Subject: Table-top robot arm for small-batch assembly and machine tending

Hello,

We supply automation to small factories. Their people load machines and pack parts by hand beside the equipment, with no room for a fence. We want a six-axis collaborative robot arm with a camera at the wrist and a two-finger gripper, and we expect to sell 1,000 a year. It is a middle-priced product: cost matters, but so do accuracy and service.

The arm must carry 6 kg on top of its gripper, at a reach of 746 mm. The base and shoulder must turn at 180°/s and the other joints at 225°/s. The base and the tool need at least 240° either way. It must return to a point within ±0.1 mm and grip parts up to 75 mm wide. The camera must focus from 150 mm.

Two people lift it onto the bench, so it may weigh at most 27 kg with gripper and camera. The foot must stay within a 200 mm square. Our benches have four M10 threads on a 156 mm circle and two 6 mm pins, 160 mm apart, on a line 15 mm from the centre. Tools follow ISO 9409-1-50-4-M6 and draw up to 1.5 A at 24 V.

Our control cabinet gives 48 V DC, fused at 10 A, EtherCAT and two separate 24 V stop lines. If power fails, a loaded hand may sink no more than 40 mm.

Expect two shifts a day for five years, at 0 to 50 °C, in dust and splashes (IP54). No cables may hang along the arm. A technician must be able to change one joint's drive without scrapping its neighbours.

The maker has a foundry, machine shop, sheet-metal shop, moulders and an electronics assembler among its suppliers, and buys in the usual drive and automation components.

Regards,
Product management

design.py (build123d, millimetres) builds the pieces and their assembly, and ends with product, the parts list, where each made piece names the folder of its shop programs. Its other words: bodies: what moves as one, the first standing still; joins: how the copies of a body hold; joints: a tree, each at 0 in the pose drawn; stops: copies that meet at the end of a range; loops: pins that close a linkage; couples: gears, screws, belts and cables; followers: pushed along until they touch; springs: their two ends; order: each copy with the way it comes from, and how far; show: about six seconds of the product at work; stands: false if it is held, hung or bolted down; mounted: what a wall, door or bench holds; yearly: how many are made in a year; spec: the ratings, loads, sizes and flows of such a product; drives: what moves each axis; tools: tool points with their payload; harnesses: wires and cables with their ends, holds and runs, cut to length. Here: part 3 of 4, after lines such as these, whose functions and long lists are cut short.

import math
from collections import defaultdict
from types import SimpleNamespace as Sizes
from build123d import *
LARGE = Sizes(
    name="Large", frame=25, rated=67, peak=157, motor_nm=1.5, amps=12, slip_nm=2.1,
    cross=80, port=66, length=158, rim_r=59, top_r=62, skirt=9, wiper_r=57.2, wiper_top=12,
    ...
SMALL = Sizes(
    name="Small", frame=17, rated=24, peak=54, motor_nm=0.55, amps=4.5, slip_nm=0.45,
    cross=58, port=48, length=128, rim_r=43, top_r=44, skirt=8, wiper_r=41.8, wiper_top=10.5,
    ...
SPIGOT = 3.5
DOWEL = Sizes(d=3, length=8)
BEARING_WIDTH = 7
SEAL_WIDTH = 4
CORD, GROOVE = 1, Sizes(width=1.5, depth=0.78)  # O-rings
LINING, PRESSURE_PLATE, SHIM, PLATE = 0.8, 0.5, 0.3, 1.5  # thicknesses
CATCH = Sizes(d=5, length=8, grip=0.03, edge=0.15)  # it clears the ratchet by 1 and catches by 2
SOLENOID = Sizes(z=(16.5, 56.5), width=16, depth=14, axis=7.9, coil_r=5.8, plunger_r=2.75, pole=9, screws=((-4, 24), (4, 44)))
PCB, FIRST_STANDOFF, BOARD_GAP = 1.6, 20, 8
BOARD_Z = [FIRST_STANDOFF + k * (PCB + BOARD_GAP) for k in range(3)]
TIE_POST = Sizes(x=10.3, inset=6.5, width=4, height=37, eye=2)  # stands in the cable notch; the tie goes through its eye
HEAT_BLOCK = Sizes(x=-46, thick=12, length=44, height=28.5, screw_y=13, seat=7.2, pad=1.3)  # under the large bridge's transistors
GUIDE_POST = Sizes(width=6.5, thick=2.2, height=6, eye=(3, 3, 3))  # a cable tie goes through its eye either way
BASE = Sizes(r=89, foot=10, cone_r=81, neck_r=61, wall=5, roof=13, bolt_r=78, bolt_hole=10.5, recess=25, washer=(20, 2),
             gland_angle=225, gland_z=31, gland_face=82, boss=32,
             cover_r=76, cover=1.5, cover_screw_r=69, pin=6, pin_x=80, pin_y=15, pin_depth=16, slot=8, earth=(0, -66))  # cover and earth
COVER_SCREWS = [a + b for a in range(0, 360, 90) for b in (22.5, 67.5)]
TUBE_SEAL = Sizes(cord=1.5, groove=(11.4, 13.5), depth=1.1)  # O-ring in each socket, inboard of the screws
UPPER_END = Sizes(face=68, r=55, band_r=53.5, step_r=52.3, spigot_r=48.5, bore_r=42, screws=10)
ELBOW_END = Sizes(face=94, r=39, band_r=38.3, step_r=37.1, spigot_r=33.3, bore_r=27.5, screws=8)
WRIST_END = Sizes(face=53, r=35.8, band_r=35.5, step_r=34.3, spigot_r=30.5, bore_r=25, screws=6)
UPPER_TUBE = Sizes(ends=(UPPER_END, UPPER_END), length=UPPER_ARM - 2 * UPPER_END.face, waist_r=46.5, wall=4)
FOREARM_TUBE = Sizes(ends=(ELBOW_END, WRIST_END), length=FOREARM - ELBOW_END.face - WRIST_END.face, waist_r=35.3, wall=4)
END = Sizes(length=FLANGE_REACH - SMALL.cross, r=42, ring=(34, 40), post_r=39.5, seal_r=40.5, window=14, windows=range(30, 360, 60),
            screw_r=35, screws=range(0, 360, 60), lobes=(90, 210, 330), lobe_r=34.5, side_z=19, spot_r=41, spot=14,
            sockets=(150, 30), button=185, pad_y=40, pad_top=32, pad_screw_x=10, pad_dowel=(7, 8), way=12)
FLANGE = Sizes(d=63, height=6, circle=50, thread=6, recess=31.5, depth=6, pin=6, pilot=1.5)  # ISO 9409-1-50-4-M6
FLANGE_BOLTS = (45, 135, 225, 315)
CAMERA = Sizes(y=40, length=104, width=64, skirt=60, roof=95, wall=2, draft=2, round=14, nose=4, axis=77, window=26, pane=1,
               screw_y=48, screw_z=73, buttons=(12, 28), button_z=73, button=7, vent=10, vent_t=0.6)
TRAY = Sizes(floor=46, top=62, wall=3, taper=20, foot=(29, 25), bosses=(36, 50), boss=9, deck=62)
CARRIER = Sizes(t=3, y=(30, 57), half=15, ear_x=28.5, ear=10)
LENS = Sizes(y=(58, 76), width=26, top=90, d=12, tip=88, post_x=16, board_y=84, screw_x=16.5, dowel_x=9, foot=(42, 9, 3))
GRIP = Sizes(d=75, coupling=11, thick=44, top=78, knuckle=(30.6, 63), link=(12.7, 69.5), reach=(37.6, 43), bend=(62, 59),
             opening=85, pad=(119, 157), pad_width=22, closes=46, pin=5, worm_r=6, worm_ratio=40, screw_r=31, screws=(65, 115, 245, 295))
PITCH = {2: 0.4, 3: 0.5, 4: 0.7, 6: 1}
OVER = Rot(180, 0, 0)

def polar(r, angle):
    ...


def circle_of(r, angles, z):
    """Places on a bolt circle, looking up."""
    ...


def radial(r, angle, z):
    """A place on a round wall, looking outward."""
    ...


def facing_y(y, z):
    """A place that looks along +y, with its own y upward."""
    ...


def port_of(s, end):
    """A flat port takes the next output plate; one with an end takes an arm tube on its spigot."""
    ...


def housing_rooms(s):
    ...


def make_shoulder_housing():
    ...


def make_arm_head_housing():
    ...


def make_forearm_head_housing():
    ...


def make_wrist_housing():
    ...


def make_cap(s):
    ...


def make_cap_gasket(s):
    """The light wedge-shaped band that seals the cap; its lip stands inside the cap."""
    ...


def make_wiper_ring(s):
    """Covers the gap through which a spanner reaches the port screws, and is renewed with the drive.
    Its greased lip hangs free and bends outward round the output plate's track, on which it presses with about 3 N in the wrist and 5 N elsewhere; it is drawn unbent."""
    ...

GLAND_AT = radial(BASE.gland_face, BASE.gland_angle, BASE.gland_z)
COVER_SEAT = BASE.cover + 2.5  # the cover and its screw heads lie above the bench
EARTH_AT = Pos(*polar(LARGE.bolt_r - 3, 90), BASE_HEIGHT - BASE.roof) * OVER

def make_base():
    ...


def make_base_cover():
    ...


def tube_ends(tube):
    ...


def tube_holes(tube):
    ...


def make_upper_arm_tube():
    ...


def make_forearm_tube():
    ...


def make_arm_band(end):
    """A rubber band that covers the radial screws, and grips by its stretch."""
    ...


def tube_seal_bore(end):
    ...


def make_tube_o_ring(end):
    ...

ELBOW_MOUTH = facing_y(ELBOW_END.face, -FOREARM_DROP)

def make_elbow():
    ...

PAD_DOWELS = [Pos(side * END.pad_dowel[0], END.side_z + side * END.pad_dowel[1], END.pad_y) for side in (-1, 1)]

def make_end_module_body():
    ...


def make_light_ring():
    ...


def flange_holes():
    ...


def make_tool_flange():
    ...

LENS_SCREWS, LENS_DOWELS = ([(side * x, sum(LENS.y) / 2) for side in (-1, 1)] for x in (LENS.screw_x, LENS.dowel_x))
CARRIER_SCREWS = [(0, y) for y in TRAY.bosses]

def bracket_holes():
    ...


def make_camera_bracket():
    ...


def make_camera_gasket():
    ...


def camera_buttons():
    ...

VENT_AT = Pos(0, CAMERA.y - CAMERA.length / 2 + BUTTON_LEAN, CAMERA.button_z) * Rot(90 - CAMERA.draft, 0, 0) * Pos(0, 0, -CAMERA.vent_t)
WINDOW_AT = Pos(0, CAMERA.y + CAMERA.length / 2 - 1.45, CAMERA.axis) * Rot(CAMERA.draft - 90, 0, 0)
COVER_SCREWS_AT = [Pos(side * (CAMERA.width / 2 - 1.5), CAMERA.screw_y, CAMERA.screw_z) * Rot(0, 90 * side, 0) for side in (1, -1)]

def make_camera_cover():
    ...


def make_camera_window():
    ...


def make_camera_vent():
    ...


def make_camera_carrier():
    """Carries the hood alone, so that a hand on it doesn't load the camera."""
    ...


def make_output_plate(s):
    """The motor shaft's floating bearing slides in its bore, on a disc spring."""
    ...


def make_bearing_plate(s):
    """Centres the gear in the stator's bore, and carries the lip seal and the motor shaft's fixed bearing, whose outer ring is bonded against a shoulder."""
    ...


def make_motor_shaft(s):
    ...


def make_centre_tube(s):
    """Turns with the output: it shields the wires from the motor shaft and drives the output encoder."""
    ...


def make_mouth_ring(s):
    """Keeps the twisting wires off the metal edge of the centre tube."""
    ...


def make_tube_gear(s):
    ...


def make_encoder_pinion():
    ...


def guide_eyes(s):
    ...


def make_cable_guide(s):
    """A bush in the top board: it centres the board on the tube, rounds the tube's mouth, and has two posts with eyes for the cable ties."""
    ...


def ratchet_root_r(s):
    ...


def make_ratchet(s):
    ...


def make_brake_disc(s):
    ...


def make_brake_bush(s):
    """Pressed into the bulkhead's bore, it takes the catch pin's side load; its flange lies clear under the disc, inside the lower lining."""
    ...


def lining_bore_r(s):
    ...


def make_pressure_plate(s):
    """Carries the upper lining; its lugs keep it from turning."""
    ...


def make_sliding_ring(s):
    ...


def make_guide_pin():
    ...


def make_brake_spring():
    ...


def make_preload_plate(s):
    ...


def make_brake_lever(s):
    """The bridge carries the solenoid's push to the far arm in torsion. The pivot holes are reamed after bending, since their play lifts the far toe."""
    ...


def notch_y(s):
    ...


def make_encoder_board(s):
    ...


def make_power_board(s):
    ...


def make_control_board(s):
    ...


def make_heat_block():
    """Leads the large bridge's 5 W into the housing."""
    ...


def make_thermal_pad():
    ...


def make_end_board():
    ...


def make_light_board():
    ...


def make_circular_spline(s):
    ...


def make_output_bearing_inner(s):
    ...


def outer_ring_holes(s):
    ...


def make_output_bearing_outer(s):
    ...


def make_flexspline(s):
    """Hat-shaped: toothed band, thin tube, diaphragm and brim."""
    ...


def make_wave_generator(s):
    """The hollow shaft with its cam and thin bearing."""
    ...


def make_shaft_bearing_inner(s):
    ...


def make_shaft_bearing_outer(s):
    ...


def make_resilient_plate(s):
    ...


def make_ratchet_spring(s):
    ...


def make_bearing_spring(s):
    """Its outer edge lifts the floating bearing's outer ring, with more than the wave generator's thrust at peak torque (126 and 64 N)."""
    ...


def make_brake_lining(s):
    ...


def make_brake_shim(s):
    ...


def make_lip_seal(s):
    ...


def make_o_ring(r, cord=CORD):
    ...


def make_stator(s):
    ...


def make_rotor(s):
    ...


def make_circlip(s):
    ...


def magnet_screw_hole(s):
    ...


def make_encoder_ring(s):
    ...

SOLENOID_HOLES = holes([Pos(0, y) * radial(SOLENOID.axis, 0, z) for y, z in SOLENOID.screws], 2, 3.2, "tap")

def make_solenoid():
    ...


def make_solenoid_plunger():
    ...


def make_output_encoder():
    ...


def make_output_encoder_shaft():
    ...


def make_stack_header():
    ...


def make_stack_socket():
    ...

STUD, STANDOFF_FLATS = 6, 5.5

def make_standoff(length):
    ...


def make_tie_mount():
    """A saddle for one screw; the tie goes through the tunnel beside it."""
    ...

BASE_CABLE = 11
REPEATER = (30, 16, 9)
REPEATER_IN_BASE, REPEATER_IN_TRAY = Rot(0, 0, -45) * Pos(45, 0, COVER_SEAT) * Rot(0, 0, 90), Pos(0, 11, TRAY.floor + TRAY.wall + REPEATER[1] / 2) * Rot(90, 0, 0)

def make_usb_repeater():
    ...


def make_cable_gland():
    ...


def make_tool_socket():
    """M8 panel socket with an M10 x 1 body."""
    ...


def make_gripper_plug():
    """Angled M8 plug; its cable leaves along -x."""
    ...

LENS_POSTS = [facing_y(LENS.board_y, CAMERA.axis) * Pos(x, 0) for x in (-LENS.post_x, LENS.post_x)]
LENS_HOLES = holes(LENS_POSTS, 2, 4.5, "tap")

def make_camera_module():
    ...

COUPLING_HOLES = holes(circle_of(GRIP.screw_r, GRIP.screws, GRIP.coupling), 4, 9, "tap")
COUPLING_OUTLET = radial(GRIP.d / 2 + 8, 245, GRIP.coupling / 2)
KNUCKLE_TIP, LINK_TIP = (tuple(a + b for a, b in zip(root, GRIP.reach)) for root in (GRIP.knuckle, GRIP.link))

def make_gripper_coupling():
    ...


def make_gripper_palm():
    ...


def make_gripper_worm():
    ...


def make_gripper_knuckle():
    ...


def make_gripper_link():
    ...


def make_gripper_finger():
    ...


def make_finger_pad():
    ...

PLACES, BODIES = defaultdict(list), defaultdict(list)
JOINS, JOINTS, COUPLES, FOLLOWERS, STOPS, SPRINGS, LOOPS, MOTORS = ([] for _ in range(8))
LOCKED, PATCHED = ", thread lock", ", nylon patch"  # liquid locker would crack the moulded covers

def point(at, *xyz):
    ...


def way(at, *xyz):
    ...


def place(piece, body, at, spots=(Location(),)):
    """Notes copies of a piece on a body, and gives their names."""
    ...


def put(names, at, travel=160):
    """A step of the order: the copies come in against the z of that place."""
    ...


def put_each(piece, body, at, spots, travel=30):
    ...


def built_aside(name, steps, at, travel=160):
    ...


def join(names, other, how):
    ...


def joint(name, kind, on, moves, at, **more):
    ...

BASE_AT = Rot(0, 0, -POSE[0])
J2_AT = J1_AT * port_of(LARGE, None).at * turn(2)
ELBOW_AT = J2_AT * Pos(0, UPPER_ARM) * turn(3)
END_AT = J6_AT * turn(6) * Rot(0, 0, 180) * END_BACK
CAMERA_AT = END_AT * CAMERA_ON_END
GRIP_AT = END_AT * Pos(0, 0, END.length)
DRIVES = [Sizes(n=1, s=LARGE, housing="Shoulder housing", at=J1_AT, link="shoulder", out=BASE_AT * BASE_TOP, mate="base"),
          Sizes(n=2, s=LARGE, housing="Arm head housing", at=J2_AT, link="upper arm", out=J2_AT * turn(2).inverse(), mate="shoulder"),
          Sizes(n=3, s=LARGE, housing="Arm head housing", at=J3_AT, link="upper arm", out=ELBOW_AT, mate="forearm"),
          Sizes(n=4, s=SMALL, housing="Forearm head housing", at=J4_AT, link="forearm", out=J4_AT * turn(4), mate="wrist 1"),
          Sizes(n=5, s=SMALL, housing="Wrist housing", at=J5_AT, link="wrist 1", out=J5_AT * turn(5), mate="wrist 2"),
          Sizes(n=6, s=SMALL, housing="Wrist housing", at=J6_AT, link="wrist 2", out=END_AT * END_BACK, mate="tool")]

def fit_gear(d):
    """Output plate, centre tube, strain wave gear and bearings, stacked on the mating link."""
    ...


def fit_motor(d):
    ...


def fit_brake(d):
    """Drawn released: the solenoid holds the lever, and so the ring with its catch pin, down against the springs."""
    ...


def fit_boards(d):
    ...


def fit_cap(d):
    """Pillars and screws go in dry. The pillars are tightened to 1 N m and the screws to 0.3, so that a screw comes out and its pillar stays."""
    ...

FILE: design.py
def fit_arm_tube(name, tube, body, at, ends):
    """Gives the steps of the tube with its O-rings, and for each end those of its screws and its band."""
    arm, seals, steps = place(name, body, at), [], []
    for (_, mouth), group, end in zip(tube_ends(tube), tube_holes(tube), ends):
        seals.append(put(place(f"{end} O-ring", body, at * mouth * Pos(0, 0, sum(TUBE_SEAL.groove) / 2)), at * mouth * OVER, 20))
        # The band is stretched onto its seat rather than pressed. It is drawn as moulded; stretched, it stands about 1 further out
        steps.append([*put_each("Sunk screw M4x10" + LOCKED, body, at, group.places, 20),
                      {"put": join(place(f"{end} band", body, at * mouth), arm, "press"), "in_place": "opened"}])
    return [built_aside(name.lower(), [put(arm, at), *seals], at, 30), *steps]


def fit_camera():
    at, lens = CAMERA_AT, CAMERA_AT * facing_y(LENS.board_y, CAMERA.axis)
    bracket, cover, keys = place("Camera bracket", "tool", at), place("Camera cover", "tool", at), []
    for key in camera_buttons():
        keys += [put(place("Camera button", "tool", at * key), at * key, 20),
                 put(place("Camera button nut", "tool", at * key * Pos(0, 0, -CAMERA.wall)), at * key * OVER, 10) | {"path": [way(at * key, 0, 0, -22), way(at, 0, 0, -30)]}]
    sunk = Pos(0, 0, -DOWEL.length / 2)
    return [put(join(place("Camera dowel", "tool", at, [p * sunk for p in PAD_DOWELS]), ["End module body-1"], "press"), at, 20),
            put(bracket, at, 20), put(join(place("Camera gasket", "tool", at * Pos(0, 0, TRAY.top)), bracket, "glue"), at, 20),
            put(place("Screw M3x12" + LOCKED, "tool", at, [p * Pos(0, 0, -2) for p in bracket_holes()[0].places]), at, 40),
            put(join(place("Camera dowel", "tool", at, [Pos(*p, TRAY.deck) * sunk for p in LENS_DOWELS]), bracket, "press"), at, 20),
            put(join(place("USB repeater", "tool", at * REPEATER_IN_TRAY), bracket, "glue"), at, 30),
            put(place("Camera carrier", "tool", at * Pos(0, 0, TRAY.deck)), at, 30),
            *built_aside("camera", [
                put(place("Camera module", "tool", at), at),
                put(place("Light board", "tool", lens), lens, 20),
                put(place("Screw M2x5" + LOCKED, "tool", at, [p * Pos(0, 0, PCB) for p in LENS_POSTS]), lens, 20)], at, 30),
            put(place("Button screw M3x8" + LOCKED, "tool", at, [Pos(*p, TRAY.deck + CARRIER.t) for p in CARRIER_SCREWS + LENS_SCREWS]), at, 50),
            *built_aside("camera cover", [put(cover, at), put(join(place("Camera window", "tool", at * WINDOW_AT), cover, "glue"), lens, 10),
                                          put(join(place("Camera vent", "tool", at * VENT_AT), cover, "glue"), at * VENT_AT, 10), *keys], at, 50),
            *put_each("Camera cover screw M3x5" + PATCHED, "tool", at, COVER_SCREWS_AT)]


def fit_end_module():
    at, spots = END_AT, [radial(END.spot_r, a, END.side_z) for a in (*END.sockets, END.button)]
    seals = put_each("Light ring O-ring", "tool", at, [Pos(0, 0, END.ring[0] + GROOVE.depth / 2), Pos(0, 0, END.ring[1] - GROOVE.depth / 2)], 70)
    return [*(put(place(name, "tool", at * spot), at * spot, 30) for name, spot in zip(("Tool socket", "Analogue socket", "Free button"), spots)), *fit_camera(),
            put(place("End board", "tool", at * Pos(0, 0, END.ring[0])), at, 70),
            put(place("Button screw M3x6" + LOCKED, "tool", at, circle_of(END.lobe_r, END.lobes, END.ring[0] + PCB)), at, 70),
            seals[0], put(place("Light ring", "tool", at), at, 70), seals[1], put(place("Tool flange", "tool", at), at, 70),
            put(place("Screw M3x12" + LOCKED, "tool", at, [p * Pos(0, 0, -3.3) for p in flange_holes()[0].places]), at, 70)]


PLUG_AT = END_AT * radial(END.spot_r, END.sockets[0], END.side_z)


def fit_gripper():
    at, g = GRIP_AT, GRIP
    palm, worm, fingers = place("Gripper palm", "tool", at), place("Gripper worm", "gripper worm", at), []
    for side, hand in (("A", at), ("B", at * Rot(0, 0, 180))):
        knuckle, link, finger = (f"{part} {side}" for part in ("knuckle", "link", "finger"))
        pin = {p: hand * Pos(p[0], 0, p[1]) * Rot(90, 0, 0) for p in (g.knuckle, g.link, KNUCKLE_TIP, LINK_TIP)}
        tip = place("Gripper finger", finger, hand)
        fingers += place("Gripper knuckle", knuckle, hand) + place("Gripper link", link, hand) + tip + place("Finger pad", finger, hand)
        joint(knuckle, "hinge", "tool", knuckle, pin[g.knuckle], range=[0, g.closes])
        joint(finger, "hinge", knuckle, finger, pin[KNUCKLE_TIP])
        joint(link, "hinge", "tool", link, pin[g.link])
        LOOPS.append({"between": [link, finger], "at": point(pin[LINK_TIP]), "axis": way(pin[LINK_TIP])})
    joint("gripper worm", "hinge", "tool", "gripper worm", at * Pos(0, 0, 24))
    COUPLES.extend([{"follows": "gripper worm", "drive": "knuckle A", "ratio": g.worm_ratio, "between": worm + ["Gripper knuckle-1"], "unit": True},
                    {"follows": "knuckle B", "drive": "gripper worm", "ratio": 1 / g.worm_ratio, "between": ["Gripper knuckle-2"] + worm, "unit": True}])
    MOTORS.append({"joint": "knuckle A", "by": palm + worm, "rated": 20, "peak": 26, "speed": 80, "brake": True})  # its worm locks itself
    return [put(join(place("Tool dowel", "tool", at * Pos(0, FLANGE.circle / 2, -6)), ["Tool flange-1"], "press"), at, 60),
            put(place("Gripper coupling", "tool", at), at, 60),
            put(place("Screw M6x12" + LOCKED, "tool", at, circle_of(FLANGE.circle / 2, FLANGE_BOLTS, g.coupling - 6.5)), at, 60),
            put(palm + worm + fingers, at, 60),
            put(place("Screw M4x12" + LOCKED, "tool", at, circle_of(g.screw_r, g.screws, g.coupling + 5)), at),
            put(join(place("Gripper plug", "tool", PLUG_AT), ["Tool socket-1"], "press"), PLUG_AT, 20)]  # held by its M8 screw ring


def close_base():
    under, lid = BASE_AT * OVER, COVER_SEAT - BASE.cover
    cover = place("Base cover", "base", BASE_AT * Pos(0, 0, lid))
    return [put(place("Cable gland", "base", BASE_AT * GLAND_AT), BASE_AT * GLAND_AT, 30),
            put(place("Earth screw M4x6", "base", BASE_AT * EARTH_AT * Pos(0, 0, -0.5)), under, 70),
            *built_aside("base cover", [put(cover, under), put(join(place("USB repeater", "base", BASE_AT * REPEATER_IN_BASE), cover, "glue"), BASE_AT, 20)], under, 30),
            put(place("Button screw M3x6" + LOCKED, "base", BASE_AT, [p * OVER for p in circle_of(BASE.cover_screw_r, COVER_SCREWS, lid)]), under, 20)]


def bolt_down(base):
    """The bench that these screws go into is the user's, so here they only rest in the foot."""
    steps = []
    for at in (BASE_AT * spot for spot in circle_of(BASE.bolt_r, range(0, 360, 90), BASE.foot)):
        washer = join(place("Mounting washer", "base", at), base, "rests")
        steps += [put(washer, at, 30), put(join(place("Mounting screw M10x25", "base", at * Pos(0, 0, BASE.washer[1])), washer, "rests"), at, 30)]
    return steps


def build_order():
    """J1 and J2 are stacked on the base; J6 to J4 are stacked from the end module inward, and J3 on the elbow; the upper arm tube joins the two halves."""
    base, elbow, end = place("Base", "base", BASE_AT), place("Elbow", "forearm", ELBOW_AT), place("End module body", "tool", END_AT)
    for d in DRIVES:
        d.case = place(d.housing, d.link, d.at)
    for d, mate in zip(DRIVES, (base, DRIVES[0].case, elbow, DRIVES[4].case, DRIVES[5].case, end)):
        d.stands_on = mate
    j1, j2, j3, j4, j5, j6 = (fit_gear(d) + fit_motor(d) + fit_brake(d) + fit_boards(d) for d in DRIVES)
    upper_at, fore_at = J2_AT * port_of(LARGE, UPPER_END).at, ELBOW_AT * ELBOW_MOUTH
    upper, at_shoulder, at_head = fit_arm_tube("Upper arm tube", UPPER_TUBE, "upper arm", upper_at, ["Upper arm"] * 2)
    fore, at_elbow, at_wrist = fit_arm_tube("Forearm tube", FOREARM_TUBE, "forearm", fore_at, ["Elbow", "Wrist"])
    wrist = built_aside("wrist", [put(end, END_AT), *j6, *j5, *j4], fore_at, 30)
    arm = built_aside("arm", [put(elbow, ELBOW_AT), *j3, *fore, *at_elbow, *wrist, *at_wrist], upper_at, 30)
    return [{"put": base}, *j1, *j2, *upper, *at_shoulder, *arm, *at_head, *fit_end_module(), *close_base(),
            *[step for d in DRIVES for step in fit_cap(d)], *fit_gripper(), *bolt_down(base)]


ORDER = build_order()


# ================================================================ wiring
# Rails    48 V, 4.6 A typical, 9 A most: from the control box by the base cable, then from power board to power board.
#          Fuses: 10 A in the control box (AWG18 as far as J4), 6.3 A at each small power board (AWG20 and 22), 2 A on the end board.
#          A small power board's inlet is a JST VH and its outlet a Micro-Fit, so that no lead can be plugged in behind its fuse.
#          The shunt for braking energy is in the control box.
#          12 V 1 A on each power board (gate drivers, encoder board); 3.3 V 2 A on each control board (logic, output encoder).
#          24 V 1.5 A (tool, behind an electronic fuse; camera light), 5 V 2 A (camera) and 3.3 V on the end board.
# Motors   each on the three-phase bridge of its power board, J3, by its own leads: 12 A rms rated and 17 A at the gear's peak on J1 to J3, 4.5 A and 6 A on J4 to J6.
#          At 225 degrees a second they generate 41 V.
# Brakes   each solenoid between stop line A and the low-side switch of its control board, J3: 0.6 A for 0.1 s to pull in, one after the other, then held at 0.155 A.
#          That is 1.3 W in the hot coil, which stays near 105 C with 70 C under the cap. Without power the springs set the brake.
# Encoders the motor's absolute one on the encoder board, which makes its 5 V, through the stack connector; the output's, which tells the motor's turn, stands on the control board.
# Bus      EtherCAT on two twisted pairs, from control board to control board and on to the end board.
# Camera   its USB ends at a repeater in the camera's tray (5 V from the end board), and the control box's at one in the base (5 V from the box).
#          One twisted pair joins the two through their transformers, so neither the drop nor the current of the 48 V return reaches the link.
#          That pair is part of each section, with a plug pair under each cap.
# Twist    along the axis alone it is 1950 degrees a metre in J1, 2350 in J6 and 1570 or less in the others. Only loose, finely stranded wires
#          without screen or jacket pass a joint: AWG18 bears 2020, AWG22 2990 and AWG26 3950.
# Stop     the stop button is on the control box. The motors brake the arm, and after 0.5 s its safety relay drops both 24 V stop lines (fused at 1 A).
#          Either line alone cuts the supply of all gate drivers and sets the brakes, past the controllers. Logic, encoders and gripper keep their power.
# Tool     gripper, free button, camera, its light and its three buttons are on the end board, J3 to J6.
TOOL_NETS = ["+24V_TOOL", "DI1", "DI2", "DI3", "DO1", "DO2", "DO3", "GND"]
ANALOGUE_NETS = ["+24V_TOOL", "DI4", "DO4", "AI", "GND"]
CAMERA_NETS = ["+5V", "GND", "+24V", "LIGHT", "KEY1", "GND", "KEY2", "GND", "KEY3", "GND"]
STOP_LINES = ("RUN_A", "RUN_B")
BUS_PAIRS = {"green": [("OUT_TXP>IN_RXP", 1, 3), ("OUT_TXN>IN_RXN", 2, 4)],
             "orange": [("OUT_RXP>IN_TXP", 3, 1), ("OUT_RXN>IN_TXN", 4, 2)]}  # net, pin at the OUT port, pin at the IN port
CAMERA_PAIR = [("CAMERA_P", 1, 1), ("CAMERA_N", 2, 2)]
USB_PAIR, USB_SUPPLY, PAIR_D = ("USB_DM", "USB_DP", "USB_SCREEN"), ("USB_5V", "USB_GND"), 1.6
REPEATER_SOCKETS = {"usb": (-8, "JST GH 5"), "supply": (2, "JST SH 2"), "line": (10, "JST GH 2")}
SECTIONS = ["Base to J1", *(f"J{n} to J{n + 1}" for n in range(1, 6)), "J6 to end board"]
HOLD_AMPS = 0.155
COLOURS = ["brown", "white", "green", "yellow", "grey", "pink", "blue", "violet", "orange", "black", "red", "black"]
BUNDLE_R = 2.6
BRANCHES = {"Large": {"tube": (60, 46), "in": (58, 66), "out": (48, 58)}, "Small": {"tube": (46, 36), "in": (54, 62), "out": (44, 52)}}  # to the power and the bus plug
CAMERA_BRANCH = {"Large": {"tube": 56, "post": 102}, "Small": {"tube": 52, "post": 84}}
MARKED = {"keyed": "white marker sleeve on inlets, yellow on outlets"}
END_BOARD = ["End board-1"]
HARNESSES = []


def socket_on(board, ref):
    return {"board": board[0], "ref": ref}


def leads_of(copy, at, by="lead", **more):
    """Wires that leave a unit along the z of that place."""
    return {"on": copy, "by": by, "at": point(at), "out": way(at), "row": way(at, 1, 0, 0), **more}


def tie(copy, at):
    return {"tie": copy[0], "at": point(at), "along": way(at)}


def glued(copy, at):
    return {"by": "glue", "on": copy, "at": point(at), "along": way(at)}


def deck_of(d):
    return d.at * Pos(0, 0, d.s.deck)


def merged(*parts):
    whole = {"ends": {}, "holds": {}, "runs": [], "wires": [], "cables": []}
    for part in parts:
        for key, value in part.items():
            whole[key] = whole[key] | value if isinstance(value, dict) else whole[key] + value
    return {key: value for key, value in whole.items() if value}


def harness(name, after, *parts):
    HARNESSES.append({"name": name, "after": after, **merged(*parts)})


def guide_post(d, post):
    return deck_of(d) * Pos(0, 0, BOARD_Z[2]) * guide_eyes(d.s)[post]


def guide_tie(d):
    return tie(d.guide, guide_post(d, 1) * Pos(0, GUIDE_POST.thick / 2 + BUNDLE_R))


def post_tie(d):
    return tie(d.plate, deck_of(d) * Pos(TIE_POST.x, d.s.board_r - TIE_POST.inset, TIE_POST.height - 4) * Pos(-PLATE - BUNDLE_R, 0))


def mount_tie(d):
    return tie(d.mount, d.out * facing_y(d.s.mount_r - 8, -4.5 - BUNDLE_R - SPIGOT))

def camera_plug(d, side, by_tube):
    """Half of the camera pair's inline plug. The pair lies beside the cable guide's second post, to which the longer lead is tied."""
    s, deck, end, beside = d.s, deck_of(d), f"camera {side}", guide_post(d, 0) * Pos(0, -GUIDE_POST.thick / 2 - 1, 2)
    mate = f"{SECTIONS[d.n]}.camera out" if side == "in" else f"{SECTIONS[d.n - 1]}.camera in"
    ends = {end: leads_of(d.guide[0], beside * Pos(-11, 0) * Rot(0, -90 if by_tube else 90, 90), "PicoBlade 2", mates=mate)}
    if by_tube:
        return {"ends": ends, "runs": [[side, CAMERA_BRANCH[s.name]["tube"], point(deck, -6, 0, 57), point(deck, -22, -s.tube_r - 1, 54), end]]}
    over = [point(deck, *p) for p in ((7, s.board_r - TIE_POST.inset - 2, 47), (9, s.bay_y, 58), (14, -3, 52))]
    return {"ends": ends, "holds": {f"tie {side}": tie(d.guide, beside * Rot(0, -90, 0))}, "runs": [[side, CAMERA_BRANCH[s.name]["post"], *over, f"tie {side}", 9, end]]}


def bus_plugs(d, side, by_tube):
    """A drive's three plugs of one side (in or out), and the tie from which they branch: on the cable guide, or on the post in the boards' notch."""
    s, deck, ref, x = d.s, deck_of(d), "J1" if side == "in" else "J2", -1 if side == "in" else 1
    if by_tube:
        hold, power, bus = guide_tie(d), [(7 * x, s.bay_y - 3, 58)], [(11 * x, s.bay_y / 2 - 1, 57)]
    else:
        y = s.board_r - TIE_POST.inset
        hold, power, bus = post_tie(d), [(5, y + 2, 45), (4 + 7 * x, y - 1, 57)], [(7, y - 2, 45), (4 + 8 * x, s.bay_y + 4, 58)]
    lengths = BRANCHES[s.name]["tube" if by_tube else side]
    return merged({"ends": {f"power {side}": socket_on(d.power, ref) | MARKED, f"bus {side}": socket_on(d.control, ref) | MARKED}, "holds": {side: hold},
                   "runs": [[side, length, *(point(deck, *p) for p in points), f"{kind} {side}"] for kind, length, points in zip(("power", "bus"), lengths, (power, bus))]},
                  camera_plug(d, side, by_tube))


def closed_after(step, part):
    """The same part of a harness, plugged and tied at a later step."""
    return part | {key: {name: item | {"after": step} for name, item in part[key].items()} for key in ("ends", "holds") if key in part}


def twisted_pair(start, end, lines, colour):
    """Two loose wires twisted round each other, a turn in 20 mm, for about 105 ohms."""
    return [[net, f"{start}.{a}", f"{end}.{b}", f"AWG26 {shade} flex PTFE twisted pair", 0.02] for (net, a, b), shade in zip(lines, ("white", colour))]


def usb_lead(start, end, first_pin, amps):
    """A screened pair and its supply, to a five-pin plug; it passes no joint."""
    cores = [[net, str(first_pin + k), str(k + 1), colour, 0.02] for k, (net, colour) in enumerate(zip(USB_PAIR, ("white", "green", "screen")))]
    return {"cables": [{"kind": "2x0.05 screened twisted pair robot cable", "d": PAIR_D, "from": start, "to": end, "cores": cores}],
            "wires": [[net, f"{start}.{first_pin + k}", f"{end}.{k + 1}", f"AWG28 {colour} PTFE", amps] for k, (net, colour) in enumerate(zip(USB_SUPPLY, ("red", "black")), 3)]}


def bus_wires(gauge, amps, stop_lines=STOP_LINES):
    return {"wires": [*([net, f"power out.{pin}", f"power in.{pin}", f"AWG{gauge} {colour} flex PTFE", amps] for pin, net, colour in ((1, "+48V", "red"), (2, "GND", "black"))),
                      *([net, f"bus out.{pin}", f"bus in.{pin}", f"AWG28 {COLOURS[pin - 2]} flex PTFE", 0.5] for pin, net in enumerate(stop_lines, 5)),
                      *(wire for colour, lines in BUS_PAIRS.items() for wire in twisted_pair("bus out", "bus in", lines, colour)),
                      *twisted_pair("camera out", "camera in", CAMERA_PAIR, "blue")]}


def fused(wires):
    """The same wires, to a board with a fuse at its inlet."""
    wires["wires"][0][0] += ">+48V_IN"
    return wires


def mounted(d):
    return {"holds": {"mount": mount_tie(d)}}


def trunk(*via):
    """Where a joint twists them, the wires lie loose beside each other."""
    return {"runs": [list(via)]}


def braided(*via):
    return {"runs": [{"via": list(via), "cover": "braid"}]}


def down_tube(d):
    return [point(d.at, 0, 0, z) for z in (d.s.deck + 15, 10)]


def in_port(d, beyond=0):
    return point(d.at, 0, d.s.port + beyond, d.s.cross + 3)


def repeater_socket(n, kind):
    """A socket on the long side of the repeater in the camera's tray (1) or in the base (2)."""
    x, plug = REPEATER_SOCKETS[kind]
    return leads_of(f"USB repeater-{n}", PLACES["USB repeater"][n - 1] * Pos(x, 0) * facing_y(REPEATER[1] / 2, REPEATER[2] / 2), plug)


BASE_LOOP = ((5, 43, 36), (10, 21, 15), (4, -2, 34))
ELBOW_WAY = (point(ELBOW_AT, 0, 42, -27), point(ELBOW_AT * ELBOW_MOUTH))
WRIST_LOOP = ((0, -4, 12), (-10, -16, 12), (-21, -4, 9), (-17, 16, 9), (-6, 26, 10))


def wire_base():
    j1, gland, strip = DRIVES[0], BASE_AT * GLAND_AT, BASE_AT * GLAND_AT * Pos(0, 0, -30)
    bench = [[-81, -178, 6], [-126, -150, 11], [-135, -86, 25]]  # the way of the control box's cable; its other 2.8 m are left off
    pairs = {colour: [(net.split(">")[1], pin + 3, pin) for net, _, pin in lines] for colour, lines in BUS_PAIRS.items()}
    signals = [(pin, net) for lines in pairs.values() for net, pin, _ in lines] + list(enumerate(STOP_LINES + USB_PAIR + USB_SUPPLY, 8))
    cores = [["+48V", "1", "1", "red 1.5 mm2", 4.6], ["GND", "2", "2", "black 1.5 mm2", 4.6], ["PE", "3", "3", "green-yellow 1.5 mm2", 0]]
    cores += [[net, str(pin), str(pin), COLOURS[pin % 9], 0.05] for pin, net in signals]
    earth, loop = BASE_AT * EARTH_AT * Pos(0, 0, -0.5), [point(BASE_AT, *p) for p in BASE_LOOP]
    harness(SECTIONS[0], "Cable gland-1", bus_plugs(j1, "in", True), mounted(j1), trunk("strip", 80, "mount", 254, *loop, *down_tube(j1)[::-1], "in"),
            usb_lead("strip", "repeater", 10, 0.15), {
        "ends": {"box": {"by": "open", "at": [-57, -179, 6], "out": [*polar(1, 185), 0]}, "strip": {"by": "strip", "at": point(strip), "along": way(strip, 0, 0, -1)},
                 "earth": {"on": "Earth screw M4x6-1", "by": "ring M4", "at": point(earth), "out": way(BASE_AT, -0.6, -0.8, 0), "row": way(earth)},
                 "repeater": repeater_socket(2, "usb"), "camera out": repeater_socket(2, "line")},
        "holds": {"gland": {"by": "Cable gland-1", "at": point(gland, 0, 0, 21), "along": way(gland)}},
        "runs": [["box", 215, *bench, "gland", 51, "strip"], ["strip", 92, point(BASE_AT, -25, 10, 40), "earth"],
                 ["strip", 78, point(BASE_AT, -6, -22, 16), "repeater"], ["mount", 112, point(BASE_AT, 18, 2, 24), "camera out"]],
        # Three of its cores are 1.5 mm2, and six are three pairs, whose screens are earthed in the control box
        "cables": [{"kind": "14x0.14 screened robot cable", "d": BASE_CABLE, "from": "box", "to": "strip", "cores": cores}],
        "wires": [["+48V", "strip.1", "power in.1", "AWG18 red flex PTFE", 4.6], ["GND", "strip.2", "power in.2", "AWG18 black flex PTFE", 4.6],
                  ["PE", "strip.3", "earth.1", "1.5 mm2 green-yellow"],
                  *([net, f"strip.{pin + 3}", f"bus in.{pin}", f"AWG28 {COLOURS[pin - 2]} flex PTFE", 0.5] for pin, net in enumerate(STOP_LINES, 5)),
                  *(wire for colour, lines in pairs.items() for wire in twisted_pair("strip", "bus in", lines, colour)),
                  *twisted_pair("camera out", "camera in", CAMERA_PAIR, "blue")]})


def wire_arm():
    j1, j2, j3, j4, j5, j6 = DRIVES
    harness(SECTIONS[1], "@J2 control board", bus_plugs(j1, "out", False), bus_plugs(j2, "in", True), bus_wires(18, 4),
            trunk("out", 192, in_port(j1), *down_tube(j2)[::-1], "in"))
    harness(SECTIONS[2], "@upper arm tube", bus_plugs(j2, "out", False), closed_after("@arm", bus_plugs(j3, "in", False)), bus_wires(18, 3),
            braided("out", 302, in_port(j2, 10), in_port(j3, 10), "in"))
    # Tied to its mount while the output plate lies open on the bench. The drive is then built over one tail, and the forearm over the other.
    harness(SECTIONS[3], j3.mount_screw[0], closed_after("@J3 control board", bus_plugs(j3, "out", True)), closed_after("@wrist", bus_plugs(j4, "in", False)),
            fused(bus_wires(18, 2)), mounted(j3), trunk("out", 162, *down_tube(j3), "mount"), braided("mount", 315, *ELBOW_WAY, in_port(j4, 10), "in"))
    for a, b in ((j4, j5), (j5, j6)):
        harness(SECTIONS[a.n], f"@J{a.n} control board", bus_plugs(a, "out", True), bus_plugs(b, "in", False), fused(bus_wires(20, 1.5)),
                trunk("out", 156, *down_tube(a), in_port(b), "in"))
    harness(SECTIONS[6], "Free button-1", bus_plugs(j6, "out", True), fused(bus_wires(22, 1, ())), mounted(j6),
            trunk("out", 214, *down_tube(j6), *(point(END_AT, *p) for p in WRIST_LOOP), "mount"), {
        "ends": {"power in": socket_on(END_BOARD, "J1"), "bus in": socket_on(END_BOARD, "J2"), "camera in": repeater_socket(1, "line") | {"after": "USB repeater-1"}},
        "runs": [["mount", 66, point(END_AT, -9, 24, 9), point(END_AT, -18, 12, 8), "power in"], ["mount", 66, point(END_AT, 9, 24, 9), point(END_AT, 14, 12, 10), "bus in"],
                 ["mount", 88, point(CAMERA_AT, 0, END.side_z - 3, END.pad_y), point(CAMERA_AT, 6, 13, 77), "camera in"]]})
    for d in DRIVES:
        s, deck = d.s, deck_of(d)
        winding = d.at * Pos(0, housing_rooms(s).slot_y + 1.5, s.stack[1] + s.winding)
        harness(f"J{d.n} motor", f"@J{d.n} control board", {
            "ends": {"motor": leads_of(d.stator[0], winding, pitch=2.2), "bridge": socket_on(d.power, "J3") | {"fitted_in_place": True}},
            "runs": [["motor", 85 if s is LARGE else 76, point(deck, -2, notch_y(s) + 4, 25), point(deck, -1, notch_y(s) + 6, 49), "bridge"]],
            "wires": [[net, f"motor.{k}", f"bridge.{pin}", f"AWG{16 if s is LARGE else 20} {colour} PTFE", s.amps]
                      for k, pin, net, colour in zip((1, 2, 3), s.motor_pins, "UVW", ("red", "white", "black"))]})
        coil = deck * Pos(s.solenoid_x, 0) * radial(SOLENOID.coil_r, 225, SOLENOID.z[1] - 4)
        harness(f"J{d.n} brake", f"@J{d.n} control board", {
            "ends": {"coil": leads_of(d.solenoid[0], coil, pitch=2), "switch": socket_on(d.control, "J3")},
            "runs": [["coil", 32, point(deck, s.solenoid_x - 6, -14, 57), "switch"]],
            "wires": [["RUN_A", "coil.1", "switch.1", "AWG28 red PTFE", HOLD_AMPS], ["BRAKE", "coil.2", "switch.2", "AWG28 blue PTFE", HOLD_AMPS]]})


CAMERA_BACK = CAMERA_AT * facing_y(LENS.y[0], CAMERA.axis) * OVER


def wire_end_module():
    for name, copy, angle, ref, nets, bend in (("Tool socket", "Tool socket-1", END.sockets[0], "J3", TOOL_NETS, (4, 14, 9)),
                                               ("Analogue socket", "Analogue socket-1", END.sockets[1], "J4", ANALOGUE_NETS, (8, -16, 14)),
                                               ("Free button", "Free button-1", END.button, "J5", ["FREE", "GND"], (0, 16, 14))):
        back = END_AT * radial(END.spot_r - 8, angle, END.side_z) * OVER
        harness(name, "Free button-1", {
            "ends": {"unit": leads_of(copy, back, pitch=1), "board": socket_on(END_BOARD, ref)}, "runs": [["unit", 80, point(END_AT, *bend), "board"]],
            "wires": [[net, f"unit.{k}", f"board.{k}", f"AWG26 {colour} PTFE", 1.5 if "+24V_TOOL" in nets and net in ("+24V_TOOL", "GND") else 0.1] for k, (net, colour) in enumerate(zip(nets, COLOURS), 1)]})
    keys = {f"key {k}": leads_of(f"Camera button-{k}", CAMERA_AT * key * Pos(0, 0, -8) * OVER, "solder", pitch=2.5) for k, key in enumerate(camera_buttons(), 1)}
    pins = [f"repeater.{k}" for k in (1, 2)] + [f"{end}.{k}" for end in ("light", *keys) for k in (1, 2)]
    harness("Camera", "@camera", {
        "ends": {"board": socket_on(END_BOARD, "J6"), "light": socket_on(["Light board-1"], "J1"), **keys,
                 "repeater": repeater_socket(1, "supply")},
        "holds": {"fork": glued("Camera bracket-1", CAMERA_AT * Pos(0, END.side_z + END.way / 2 - BUNDLE_R, TRAY.floor + 2))},
        "runs": [["board", 88, point(END_AT, -12, 0, 10), point(CAMERA_AT, 0, END.side_z, END.pad_y - 8), "fork"], ["fork", 50, point(CAMERA_AT, 1, 15, 77), "repeater"],
                 ["fork", 80, point(CAMERA_AT, -LENS.post_x, 45, 70), "light"], *(["fork", length, point(CAMERA_AT, -15, y, 80), key] for key, y, length in zip(keys, (10, 28, 16), (86, 86, 78)))],
        "wires": [[net, f"board.{k}", pin, f"AWG28 {colour} PTFE", 0.45 if k in (1, 2) else 0.05] for k, (net, pin, colour) in enumerate(zip(CAMERA_NETS, pins, COLOURS), 1)]})
    harness("Camera lead", "@camera", usb_lead("repeater", "camera", 1, 0.3), {
        "ends": {"repeater": repeater_socket(1, "usb"), "camera": leads_of("Camera module-1", CAMERA_BACK * Pos(6, 0), "JST GH 5")},
        "runs": [["repeater", 60, point(CAMERA_AT, -8, 22, 82), "camera"]]})
    outlet, tail = GRIP_AT * COUPLING_OUTLET, PLUG_AT * Pos(-20, 0, 13) * Rot(0, -90, 0)
    harness("Gripper lead", "Gripper plug-1", {
        "ends": {"coupling": leads_of("Gripper coupling-1", outlet, "mould"), "plug": leads_of("Tool socket-1", tail, "M8 8", drawn="Gripper plug-1")},
        "runs": [["coupling", 195, point(GRIP_AT, *polar(78, 235), 12), point(GRIP_AT, *polar(80, 200), 30), point(GRIP_AT, *polar(60, 163), 22), "plug"]],
        "cables": [{"kind": "8x0.14 cable", "d": 4.8, "from": "coupling", "to": "plug",
                    "cores": [[net, str(k), str(k), colour, 1 if k in (1, 8) else 0.05] for k, (net, colour) in enumerate(zip(TOOL_NETS, COLOURS), 1)]}]})


wire_base()
wire_arm()
wire_end_module()


# ================================================================ the list of pieces
DARK, LIGHT, BLACK = "#55585a paint", "#9aa0a3 paint", "#1c1c1e paint"
CASTING = "aluminium A356"
GRIPPER = "two-finger electric gripper, stroke 85, 235 N, 24 V, servo motor with encoder and self-locking worm gearbox"


def made(name, material, finish, **more):
    return {name: {"folder": name.lower().replace(" ", "_"), "material": material, "finish": finish, **more}}


def bought(name, sold_as, material, finish, grams, **more):
    return {name: {"bought": sold_as, "material": material, "finish": finish, "grams": grams, **more}}


def thread(male, d, pitch, start, end, at=Location()):
    return {"male": male, "d": d, "pitch": pitch, "from": point(at, 0, 0, start), "to": point(at, 0, 0, end)}


def tapped(group):
    return [thread(False, group.d, group.pitch, 0, -group.depth, at) for at in group.places]


def standoff(name, tall, material, finish, lock=LOCKED):
    return bought(name, f"male-female hexagon standoff M3 x {tall} + {STUD}, {STANDOFF_FLATS} across flats, {material}{lock} on its stud", material, finish, round(0.21 * tall, 1),
                  threads=[thread(True, 3, PITCH[3], 0, -STUD), thread(False, 3, PITCH[3], tall, tall - STUD)])


def drive_pieces(s):
    size, g, lift, press, grip = s.name, s.grams, s.bearing_spring, s.resilient, s.ratchet_spring
    gear = f"strain wave reducer, hat type with hollow shaft, size {s.frame}, 100 to 1, {s.rated} N m"
    rollers = f"crossed roller bearing {2 * (s.flex_r + 2):g} x {2 * s.gear_r}, sealed"
    motor = f"frameless torque motor {2 * s.stator_r} x {s.stack[1] - s.stack[0]:g}, bore {2 * s.sleeve_r}, {s.motor_nm} N m at {s.amps} A, twice that at peak, 0.125 N m/A, 48 V, 3900 rpm"
    balls = f"ball bearing {s.bearing}-2RS, {2 * s.shaft_r:g} x {2 * s.bearing_r:g} x {BEARING_WIDTH}"
    return {
        **made(f"{size} cap", "PC-ABS", "#4a4d50 plastic"),
        **made(f"{size} cap gasket", "silicone", "#c3c7c9 plastic"),
        **made(f"{size} wiper ring", "rubber NBR", "#6b6e70 plastic"),
        **made(f"{size} output plate", "aluminium 7075-T6", "aluminium"),
        **made(f"{size} bearing plate", "aluminium 6061-T6", "aluminium"),
        **made(f"{size} motor shaft", "alloy steel 42CrMo4", "steel"),
        **made(f"{size} centre tube", "aluminium 6061-T6", "aluminium"),
        **made(f"{size} tube gear", "brass C360", "brass"),
        **made(f"{size} mouth ring", "PA6", "white plastic"),
        **made(f"{size} cable guide", "PA6", "white plastic"),
        **made(f"{size} ratchet", "steel C45", "blackened steel"),
        **made(f"{size} brake disc", "steel C45", "blackened steel"),
        **made(f"{size} brake bush", "PTFE", "white plastic"),
        **made(f"{size} pressure plate", "stainless steel 304", "stainless steel"),
        **made(f"{size} sliding ring", "aluminium 7075-T6", "aluminium"),
        **made(f"{size} preload plate", "structural steel S355", "zinc steel"),
        **made(f"{size} brake lever", "steel DC01", "zinc steel"),
        **made(f"{size} encoder board", "FR4", "green"),
        **made(f"{size} power board", "FR4", "green"),
        **made(f"{size} control board", "FR4", "green"),
        **bought(f"{size} circular spline", gear, "ductile iron", "blackened steel", g.spline),
        **bought(f"{size} flexspline", gear, "alloy steel", "steel", g.flex),
        **bought(f"{size} wave generator", gear, "bearing steel", "steel", g.wave),
        **bought(f"{size} output bearing inner ring", rollers, "bearing steel", "steel", g.inner),
        **bought(f"{size} output bearing outer ring", rollers, "bearing steel", "steel", g.outer, threads=tapped(outer_ring_holes(s))),
        **bought(f"{size} shaft bearing inner ring", balls, "bearing steel", "steel", round(0.8 * s.shaft_r)),
        **bought(f"{size} shaft bearing outer ring", balls, "bearing steel", "steel", round(0.9 * s.shaft_r)),
        **bought(f"{size} bearing spring", f"disc spring for bearing preload, {2 * s.bearing_r - 0.5:g} x {2 * s.bearing_r - 6.4:g} x {lift.t}, {lift.free} high, {lift.newtons} N as fitted",
                 "spring steel", "blackened steel", g.bearing_spring, flexible=True),
        **bought(f"{size} resilient plate", f"disc spring {2 * s.disc_r + 0.6:g} x {press.bore} x {press.t}, {press.free} high, {press.newtons} N as fitted, sets the brake to {s.slip_nm} N m",
                 "spring steel", "blackened steel", g.resilient, flexible=True),
        **bought(f"{size} brake lining", f"friction washer {2 * s.disc_r} x {2 * lining_bore_r(s):g} x {LINING}, resin-bonded brake lining, ground, friction 0.35 to 0.45 dry on steel",
                 "phenolic friction composite", "#4a3524 plastic", g.lining),
        **bought(f"{size} brake shim", f"shim ring DIN 988 {s.shim[0]} x {s.shim[1]} x {SHIM}, chosen from 0.1 to 0.5", "steel", "steel", g.shim),
        **standoff(f"{size} cap pillar", s.pillar, "steel", "zinc steel", PATCHED),
        **bought(f"{size} ratchet spring", f"disc spring {2 * ratchet_root_r(s) - 0.2:g} x {2 * s.hub_r + 0.2:g} x {grip.t}, {grip.free} high, {grip.newtons} N as fitted",
                 "spring steel", "blackened steel", 1.5, flexible=True),
        **bought(f"{size} lip seal", f"rotary shaft seal {2 * s.shaft_r:g} x {2 * s.seal_r} x {SEAL_WIDTH}, NBR", "rubber NBR", "black rubber", 2),
        **{f"{size} {where} O-ring": {"bought": f"ORING {2 * r - CORD:g}x{CORD}"} for where, r in zip(("output", "brim"), s.ring_seals)},
        **bought(f"{size} stator", motor, "laminated steel and copper", "copper", g.stator),
        **bought(f"{size} rotor", motor, "steel with neodymium magnets", "nickel", g.rotor),
        **bought(f"{size} circlip", f"shaft circlip DIN 471 {2 * s.hub_r} x {s.clip[1]}", "spring steel", "blackened steel", 3, flexible=True),
        **bought(f"{size} encoder ring", f"magnetic nonius encoder ring {2 * s.magnet_r:g} on a hub, axial, {s.pole_pairs} and {s.pole_pairs - 1} pole pairs", "bonded ferrite on steel",
                 "black plastic", round(0.85 * s.magnet_r), threads=tapped(magnet_screw_hole(s))),
    }


SOLENOID_NAME = ("push solenoid 12 V 3.6 W continuous duty, 40 ohm, class F (155 C), frame 40 x 16 x 14, coned pole, stroke 3: "
                 f"pulls in with 5 N on a 24 V pulse, holds 5 N at {HOLD_AMPS} A")
SENSOR_NAME = "absolute magnetic encoder, 5 turns, 3.3 V, SPI, board mount"
BUTTON_NAME = "sealed push button M7 x 0.75 with nut, 24 V 50 mA"
PIECES = {
    **made("Base", CASTING, LIGHT),
    **made("Base cover", "aluminium 5052-H32", "aluminium"),
    **made("Shoulder housing", CASTING, DARK),
    **made("Arm head housing", CASTING, DARK),
    **made("Upper arm tube", CASTING, DARK),
    **made("Elbow", CASTING, LIGHT),
    **made("Forearm tube", CASTING, DARK),
    **made("Forearm head housing", CASTING, DARK),
    **made("Wrist housing", CASTING, DARK),
    **made("Upper arm band", "rubber EPDM", "#55585a plastic"),
    **made("Elbow band", "rubber EPDM", "#55585a plastic"),
    **made("Wrist band", "rubber EPDM", "#55585a plastic"),
    **made("End module body", "aluminium 6061-T6", "#c9ccce paint"),
    **made("Light ring", "PC", "#7ee29a plastic"),  # milky, and green only when lit
    **made("Tool flange", "aluminium 7075-T6", "aluminium"),
    **made("End board", "FR4", "green"),
    **made("Camera bracket", CASTING, "#c9ccce paint"),
    **made("Camera gasket", "silicone", "#c3c7c9 plastic"),
    **made("Camera carrier", "aluminium 5052-H32", "aluminium"),
    **made("Camera cover", "PC-ABS", "#d9dcde plastic"),
    **made("Camera window", "acrylic", "clear"),
    **made("Light board", "FR4", "green"),
    **made("Guide pin", "bolt steel 23MnB4", "steel"),
    **made("Heat block", "aluminium 6061-T6", "aluminium"),
    **made("Brake spring", "stainless steel 304", "stainless steel"),
    **made("Encoder pinion", "PA6", "black plastic"),
    **drive_pieces(LARGE),
    **drive_pieces(SMALL),
    **bought("Brake solenoid", SOLENOID_NAME, "steel and copper", "zinc steel", 34, threads=tapped(SOLENOID_HOLES)),
    **bought("Solenoid plunger", SOLENOID_NAME, "steel", "steel", 5),
    **bought("Output encoder", SENSOR_NAME, "PBT", "black plastic", 3),
    **bought("Output encoder shaft", SENSOR_NAME, "stainless steel", "steel", 1),
    **bought("Stack header", "pin header 2 x 10, pitch 1.27, surface mount", "LCP and brass", "black plastic", 0.4),
    **bought("Stack socket", "pin socket 2 x 10, pitch 1.27, surface mount", "LCP and bronze", "black plastic", 0.4),
    **bought("Tie mount", "screw-on cable tie mount 16 x 9", "PA6", "white plastic", 0.4),
    **bought("Cable gland", "cable gland M20 x 1.5, cable 7 to 13 mm, nylon, IP68", "PA6", "black plastic", 13, threads=[thread(True, 20, 1.5, 0, -9)]),
    **bought("Tool socket", "circular connector M8 A, 8 pins, sealed panel socket, 30 V, 1.5 A", "brass", "nickel", 6, threads=[thread(True, 10, 1, 0, -8)]),
    **bought("Analogue socket", "circular connector M8 B, 5 pins, sealed panel socket, 30 V, 1.5 A", "brass", "nickel", 6, threads=[thread(True, 10, 1, 0, -8)]),
    **bought("Free button", "sealed push button M10 x 1, 24 V 50 mA", "PBT", "black plastic", 3, threads=[thread(True, 10, 1, 0, -8)]),
    **bought("Camera button", BUTTON_NAME, "PBT", "dark grey plastic", 1.5, threads=[thread(True, CAMERA.button, 0.75, 0, -8)]),
    **bought("Camera button nut", BUTTON_NAME, "brass", "nickel", 0.6, threads=[thread(False, CAMERA.button, 0.75, 0, -2)]),
    **bought("Camera module", "colour camera module, 5 megapixels, autofocus from 100 mm, USB, 5 V", "aluminium", "black plastic", 35, threads=tapped(LENS_HOLES)),
    **bought("Gripper coupling", "gripper coupling for ISO 9409-1-50-4-M6, with lead", "aluminium", BLACK, 110, threads=tapped(COUPLING_HOLES)),
    **bought("Gripper palm", GRIPPER, "aluminium", BLACK, 520),
    **bought("Gripper worm", GRIPPER, "steel", "blackened steel", 50),
    **bought("Gripper knuckle", GRIPPER, "aluminium", BLACK, 60),
    **bought("Gripper link", GRIPPER, "aluminium", BLACK, 25),
    **bought("Gripper finger", GRIPPER, "aluminium", BLACK, 35),
    **bought("Finger pad", GRIPPER, "silicone", "dark grey plastic", 2),
    **bought("Gripper plug", "circular cable plug M8 A, 8 pins, angled, moulded, 30 V, 1.5 A", "PA6 and brass", "black plastic", 8),
    **bought("Lever pivot pin", "round head grooved pin ISO 8746 2.5 x 4", "steel", "zinc steel", 0.3),
    "Light ring O-ring": {"bought": f"ORING {2 * END.seal_r - CORD:g}x{CORD}"},
    **{f"{name} O-ring": {"bought": f"ORING {tube_seal_bore(end)}x{TUBE_SEAL.cord}"} for name, end in (("Upper arm", UPPER_END), ("Elbow", ELBOW_END), ("Wrist", WRIST_END))},
    **bought("Catch pin", f"cylindrical roller DIN 5402 {CATCH.d} x {CATCH.length}, hardened and ground, 60 HRC", "bearing steel 100Cr6", "steel", 1.2),
    **bought("Thermal pad", f"self-adhesive insulating thermal gap pad {HEAT_BLOCK.length} x {HEAT_BLOCK.thick} x {HEAT_BLOCK.pad}, 3 W/mK", "acrylic rubber", "#8fa3b8 plastic", 2),
    **bought("Camera vent", f"self-adhesive pressure vent, {CAMERA.vent} across, membrane on a polyester carrier, IP67", "PET", "black plastic", 0.1),
    **bought("USB repeater", "USB 2.0 high-speed repeater module, one of an extender pair for one unscreened twisted pair, transformer-isolated, potted, 5 V 150 mA", "epoxy", "black plastic", 7),
    **bought("Mounting screw M10x25", "socket head cap screw M10 x 25, class 8.8", "steel", "blackened steel", 27),  # drawn as far as the bench's face
    "Mounting washer": {"bought": "ISO7089 M10"},
    "Camera dowel": {"bought": "ISO2338 3x8"},
    "Port dowel": {"bought": "ISO2338 3x8"},
    "Tool dowel": {"bought": "ISO2338 6x10"},
    **{name: {"bought": "ISO4762 " + name.split()[1].rstrip(",")} for name in PLACES if name.startswith("Screw M")},
    **{name: {"bought": f"{standard} {name.split()[2].rstrip(',')}"} for kind, standard in (("Hexagon screw", "ISO4017"), ("Set screw", "ISO4026")) for name in PLACES if name.startswith(kind)},
    "Cap screw M3x6" + PATCHED: {"bought": "ISO4762 M3x6"},
    "Earth screw M4x6": {"bought": "ISO4762 M4x6"},
    "Button screw M3x6" + LOCKED: {"bought": "ISO7380 M3x6"},
    "Button screw M3x8" + LOCKED: {"bought": "ISO7380 M3x8"},
    "Camera cover screw M3x5" + PATCHED: {"bought": "ISO7380 M3x5"},
    "Sunk screw M4x10" + LOCKED: {"bought": "ISO10642 M4x10"},
    **standoff(f"Standoff M3x{FIRST_STANDOFF}", FIRST_STANDOFF, "brass", "brass"),
    **standoff(f"Standoff M3x{BOARD_GAP}", BOARD_GAP, "brass", "brass"),
}


def copies(name, piece):
    return [at * piece for at in PLACES[name]]


if __name__ == "__main__":
    assembly = Compound(children=[
        *copies("Base", make_base()),  # Base
        *copies("Base cover", make_base_cover()),  # Base cover
        *copies("Shoulder housing", make_shoulder_housing()),  # Shoulder housing
        *copies("Arm head housing", make_arm_head_housing()),  # Arm head housing
        *copies("Upper arm tube", make_upper_arm_tube()),  # Upper arm tube
        *copies("Elbow", make_elbow()),  # Elbow
        *copies("Forearm tube", make_forearm_tube()),  # Forearm tube
        *copies("Forearm head housing", make_forearm_head_housing()),  # Forearm head housing
        *copies("Wrist housing", make_wrist_housing()),  # Wrist housing
        *copies("End module body", make_end_module_body()),  # End module body
        *copies("Light ring", make_light_ring()),  # Light ring
        *copies("Tool flange", make_tool_flange()),  # Tool flange
        *copies("End board", make_end_board()),  # End board
        *copies("Camera bracket", make_camera_bracket()),  # Camera bracket
        *copies("Camera gasket", make_camera_gasket()),  # Camera gasket
        *copies("Camera carrier", make_camera_carrier()),  # Camera carrier
        *copies("Camera cover", make_camera_cover()),  # Camera cover
        *copies("Camera window", make_camera_window()),  # Camera window
        *copies("Light board", make_light_board()),  # Light board
        *copies("Upper arm band", make_arm_band(UPPER_END)),  # Upper arm band
        *copies("Elbow band", make_arm_band(ELBOW_END)),  # Elbow band
        *copies("Wrist band", make_arm_band(WRIST_END)),  # Wrist band
        *copies("Upper arm O-ring", make_tube_o_ring(UPPER_END)),  # Upper arm O-ring
        *copies("Elbow O-ring", make_tube_o_ring(ELBOW_END)),  # Elbow O-ring
        *copies("Wrist O-ring", make_tube_o_ring(WRIST_END)),  # Wrist O-ring
        *copies("Large cap", make_cap(LARGE)),  # Large cap
        *copies("Large cap gasket", make_cap_gasket(LARGE)),  # Large cap gasket
        *copies("Large wiper ring", make_wiper_ring(LARGE)),  # Large wiper ring
        *copies("Large output plate", make_output_plate(LARGE)),  # Large output plate
        *copies("Large bearing plate", make_bearing_plate(LARGE)),  # Large bearing plate
        *copies("Large motor shaft", make_motor_shaft(LARGE)),  # Large motor shaft
        *copies("Large centre tube", make_centre_tube(LARGE)),  # Large centre tube
        *copies("Large tube gear", make_tube_gear(LARGE)),  # Large tube gear
        *copies("Large cable guide", make_cable_guide(LARGE)),  # Large cable guide
        *copies("Large ratchet", make_ratchet(LARGE)),  # Large ratchet
        *copies("Large brake disc", make_brake_disc(LARGE)),  # Large brake disc
        *copies("Large sliding ring", make_sliding_ring(LARGE)),  # Large sliding ring
        *copies("Large brake bush", make_brake_bush(LARGE)),  # Large brake bush
        *copies("Large brake lining", make_brake_lining(LARGE)),  # Large brake lining
        *copies("Large pressure plate", make_pressure_plate(LARGE)),  # Large pressure plate
        *copies("Large brake shim", make_brake_shim(LARGE)),  # Large brake shim
        *copies("Large cap pillar", make_standoff(LARGE.pillar)),  # Large cap pillar
        *copies("Large ratchet spring", make_ratchet_spring(LARGE)),  # Large ratchet spring
        *copies("Large mouth ring", make_mouth_ring(LARGE)),  # Large mouth ring
        *copies("Large preload plate", make_preload_plate(LARGE)),  # Large preload plate
        *copies("Large brake lever", make_brake_lever(LARGE)),  # Large brake lever
        *copies("Large encoder board", make_encoder_board(LARGE)),  # Large encoder board
        *copies("Large power board", make_power_board(LARGE)),  # Large power board
        *copies("Large control board", make_control_board(LARGE)),  # Large control board
        *copies("Large circular spline", make_circular_spline(LARGE)),  # Large circular spline
        *copies("Large flexspline", make_flexspline(LARGE)),  # Large flexspline
        *copies("Large wave generator", make_wave_generator(LARGE)),  # Large wave generator
        *copies("Large bearing spring", make_bearing_spring(LARGE)),  # Large bearing spring
        *copies("Large resilient plate", make_resilient_plate(LARGE)),  # Large resilient plate
        *copies("Large lip seal", make_lip_seal(LARGE)),  # Large lip seal
        *copies("Large stator", make_stator(LARGE)),  # Large stator
        *copies("Large rotor", make_rotor(LARGE)),  # Large rotor
        *copies("Large circlip", make_circlip(LARGE)),  # Large circlip
        *copies("Large encoder ring", make_encoder_ring(LARGE)),  # Large encoder ring
        *copies("Large output bearing inner ring", make_output_bearing_inner(LARGE)),  # Large output bearing inner ring
        *copies("Large output bearing outer ring", make_output_bearing_outer(LARGE)),  # Large output bearing outer ring
        *copies("Large shaft bearing inner ring", make_shaft_bearing_inner(LARGE)),  # Large shaft bearing inner ring
        *copies("Large shaft bearing outer ring", make_shaft_bearing_outer(LARGE)),  # Large shaft bearing outer ring
        *copies("Large output O-ring", make_o_ring(LARGE.ring_seals[0])),  # Large output O-ring
        *copies("Large brim O-ring", make_o_ring(LARGE.ring_seals[1])),  # Large brim O-ring
        *copies("Small cap", make_cap(SMALL)),  # Small cap
        *copies("Small cap gasket", make_cap_gasket(SMALL)),  # Small cap gasket
        *copies("Small wiper ring", make_wiper_ring(SMALL)),  # Small wiper ring
        *copies("Small output plate", make_output_plate(SMALL)),  # Small output plate
        *copies("Small bearing plate", make_bearing_plate(SMALL)),  # Small bearing plate
        *copies("Small motor shaft", make_motor_shaft(SMALL)),  # Small motor shaft
        *copies("Small centre tube", make_centre_tube(SMALL)),  # Small centre tube
        *copies("Small tube gear", make_tube_gear(SMALL)),  # Small tube gear
        *copies("Small cable guide", make_cable_guide(SMALL)),  # Small cable guide
        *copies("Small ratchet", make_ratchet(SMALL)),  # Small ratchet
        *copies("Small brake disc", make_brake_disc(SMALL)),  # Small brake disc
        *copies("Small sliding ring", make_sliding_ring(SMALL)),  # Small sliding ring
        *copies("Small brake bush", make_brake_bush(SMALL)),  # Small brake bush
        *copies("Small brake lining", make_brake_lining(SMALL)),  # Small brake lining
        *copies("Small pressure plate", make_pressure_plate(SMALL)),  # Small pressure plate
        *copies("Small brake shim", make_brake_shim(SMALL)),  # Small brake shim
        *copies("Small cap pillar", make_standoff(SMALL.pillar)),  # Small cap pillar
        *copies("Small ratchet spring", make_ratchet_spring(SMALL)),  # Small ratchet spring
        *copies("Small mouth ring", make_mouth_ring(SMALL)),  # Small mouth ring
        *copies("Small preload plate", make_preload_plate(SMALL)),  # Small preload plate
        *copies("Small brake lever", make_brake_lever(SMALL)),  # Small brake lever
        *copies("Small encoder board", make_encoder_board(SMALL)),  # Small encoder board
        *copies("Small power board", make_power_board(SMALL)),  # Small power board
        *copies("Small control board", make_control_board(SMALL)),  # Small control board
        *copies("Small circular spline", make_circular_spline(SMALL)),  # Small circular spline
        *copies("Small flexspline", make_flexspline(SMALL)),  # Small flexspline
        *copies("Small wave generator", make_wave_generator(SMALL)),  # Small wave generator
        *copies("Small bearing spring", make_bearing_spring(SMALL)),  # Small bearing spring
        *copies("Small resilient plate", make_resilient_plate(SMALL)),  # Small resilient plate
        *copies("Small lip seal", make_lip_seal(SMALL)),  # Small lip seal
        *copies("Small stator", make_stator(SMALL)),  # Small stator
        *copies("Small rotor", make_rotor(SMALL)),  # Small rotor
        *copies("Small circlip", make_circlip(SMALL)),  # Small circlip
        *copies("Small encoder ring", make_encoder_ring(SMALL)),  # Small encoder ring
        *copies("Small output bearing inner ring", make_output_bearing_inner(SMALL)),  # Small output bearing inner ring
        *copies("Small output bearing outer ring", make_output_bearing_outer(SMALL)),  # Small output bearing outer ring
        *copies("Small shaft bearing inner ring", make_shaft_bearing_inner(SMALL)),  # Small shaft bearing inner ring
        *copies("Small shaft bearing outer ring", make_shaft_bearing_outer(SMALL)),  # Small shaft bearing outer ring
        *copies("Small output O-ring", make_o_ring(SMALL.ring_seals[0])),  # Small output O-ring
        *copies("Small brim O-ring", make_o_ring(SMALL.ring_seals[1])),  # Small brim O-ring
        *copies("Guide pin", make_guide_pin()),  # Guide pin
        *copies("Heat block", make_heat_block()),  # Heat block
        *copies("Thermal pad", make_thermal_pad()),  # Thermal pad
        *copies("Camera vent", make_camera_vent()),  # Camera vent
        *copies("USB repeater", make_usb_repeater()),  # USB repeater
        *copies("Brake spring", make_brake_spring()),  # Brake spring
        *copies("Encoder pinion", make_encoder_pinion()),  # Encoder pinion
        *copies("Solenoid plunger", make_solenoid_plunger()),  # Solenoid plunger
        *copies("Output encoder", make_output_encoder()),  # Output encoder
        *copies("Output encoder shaft", make_output_encoder_shaft()),  # Output encoder shaft
        *copies("Stack header", make_stack_header()),  # Stack header
        *copies("Stack socket", make_stack_socket()),  # Stack socket
        *copies("Tie mount", make_tie_mount()),  # Tie mount
        *copies("Cable gland", make_cable_gland()),  # Cable gland
        *copies("Tool socket", make_tool_socket()),  # Tool socket
        *copies("Camera module", make_camera_module()),  # Camera module
        *copies("Gripper coupling", make_gripper_coupling()),  # Gripper coupling
        *copies("Gripper palm", make_gripper_palm()),  # Gripper palm
        *copies("Gripper worm", make_gripper_worm()),  # Gripper worm
        *copies("Gripper knuckle", make_gripper_knuckle()),  # Gripper knuckle
        *copies("Gripper link", make_gripper_link()),  # Gripper link

        *copies("Gripper finger", make_gripper_finger()),  # Gripper finger
        *copies("Finger pad", make_finger_pad()),  # Finger pad
        *copies("Gripper plug", make_gripper_plug()),  # Gripper plug
        *copies("Light ring O-ring", make_o_ring(END.seal_r)),  # Light ring O-ring
        *copies("Analogue socket", make_tool_socket()),  # Analogue socket
        *copies("Brake solenoid", make_solenoid()),  # Brake solenoid
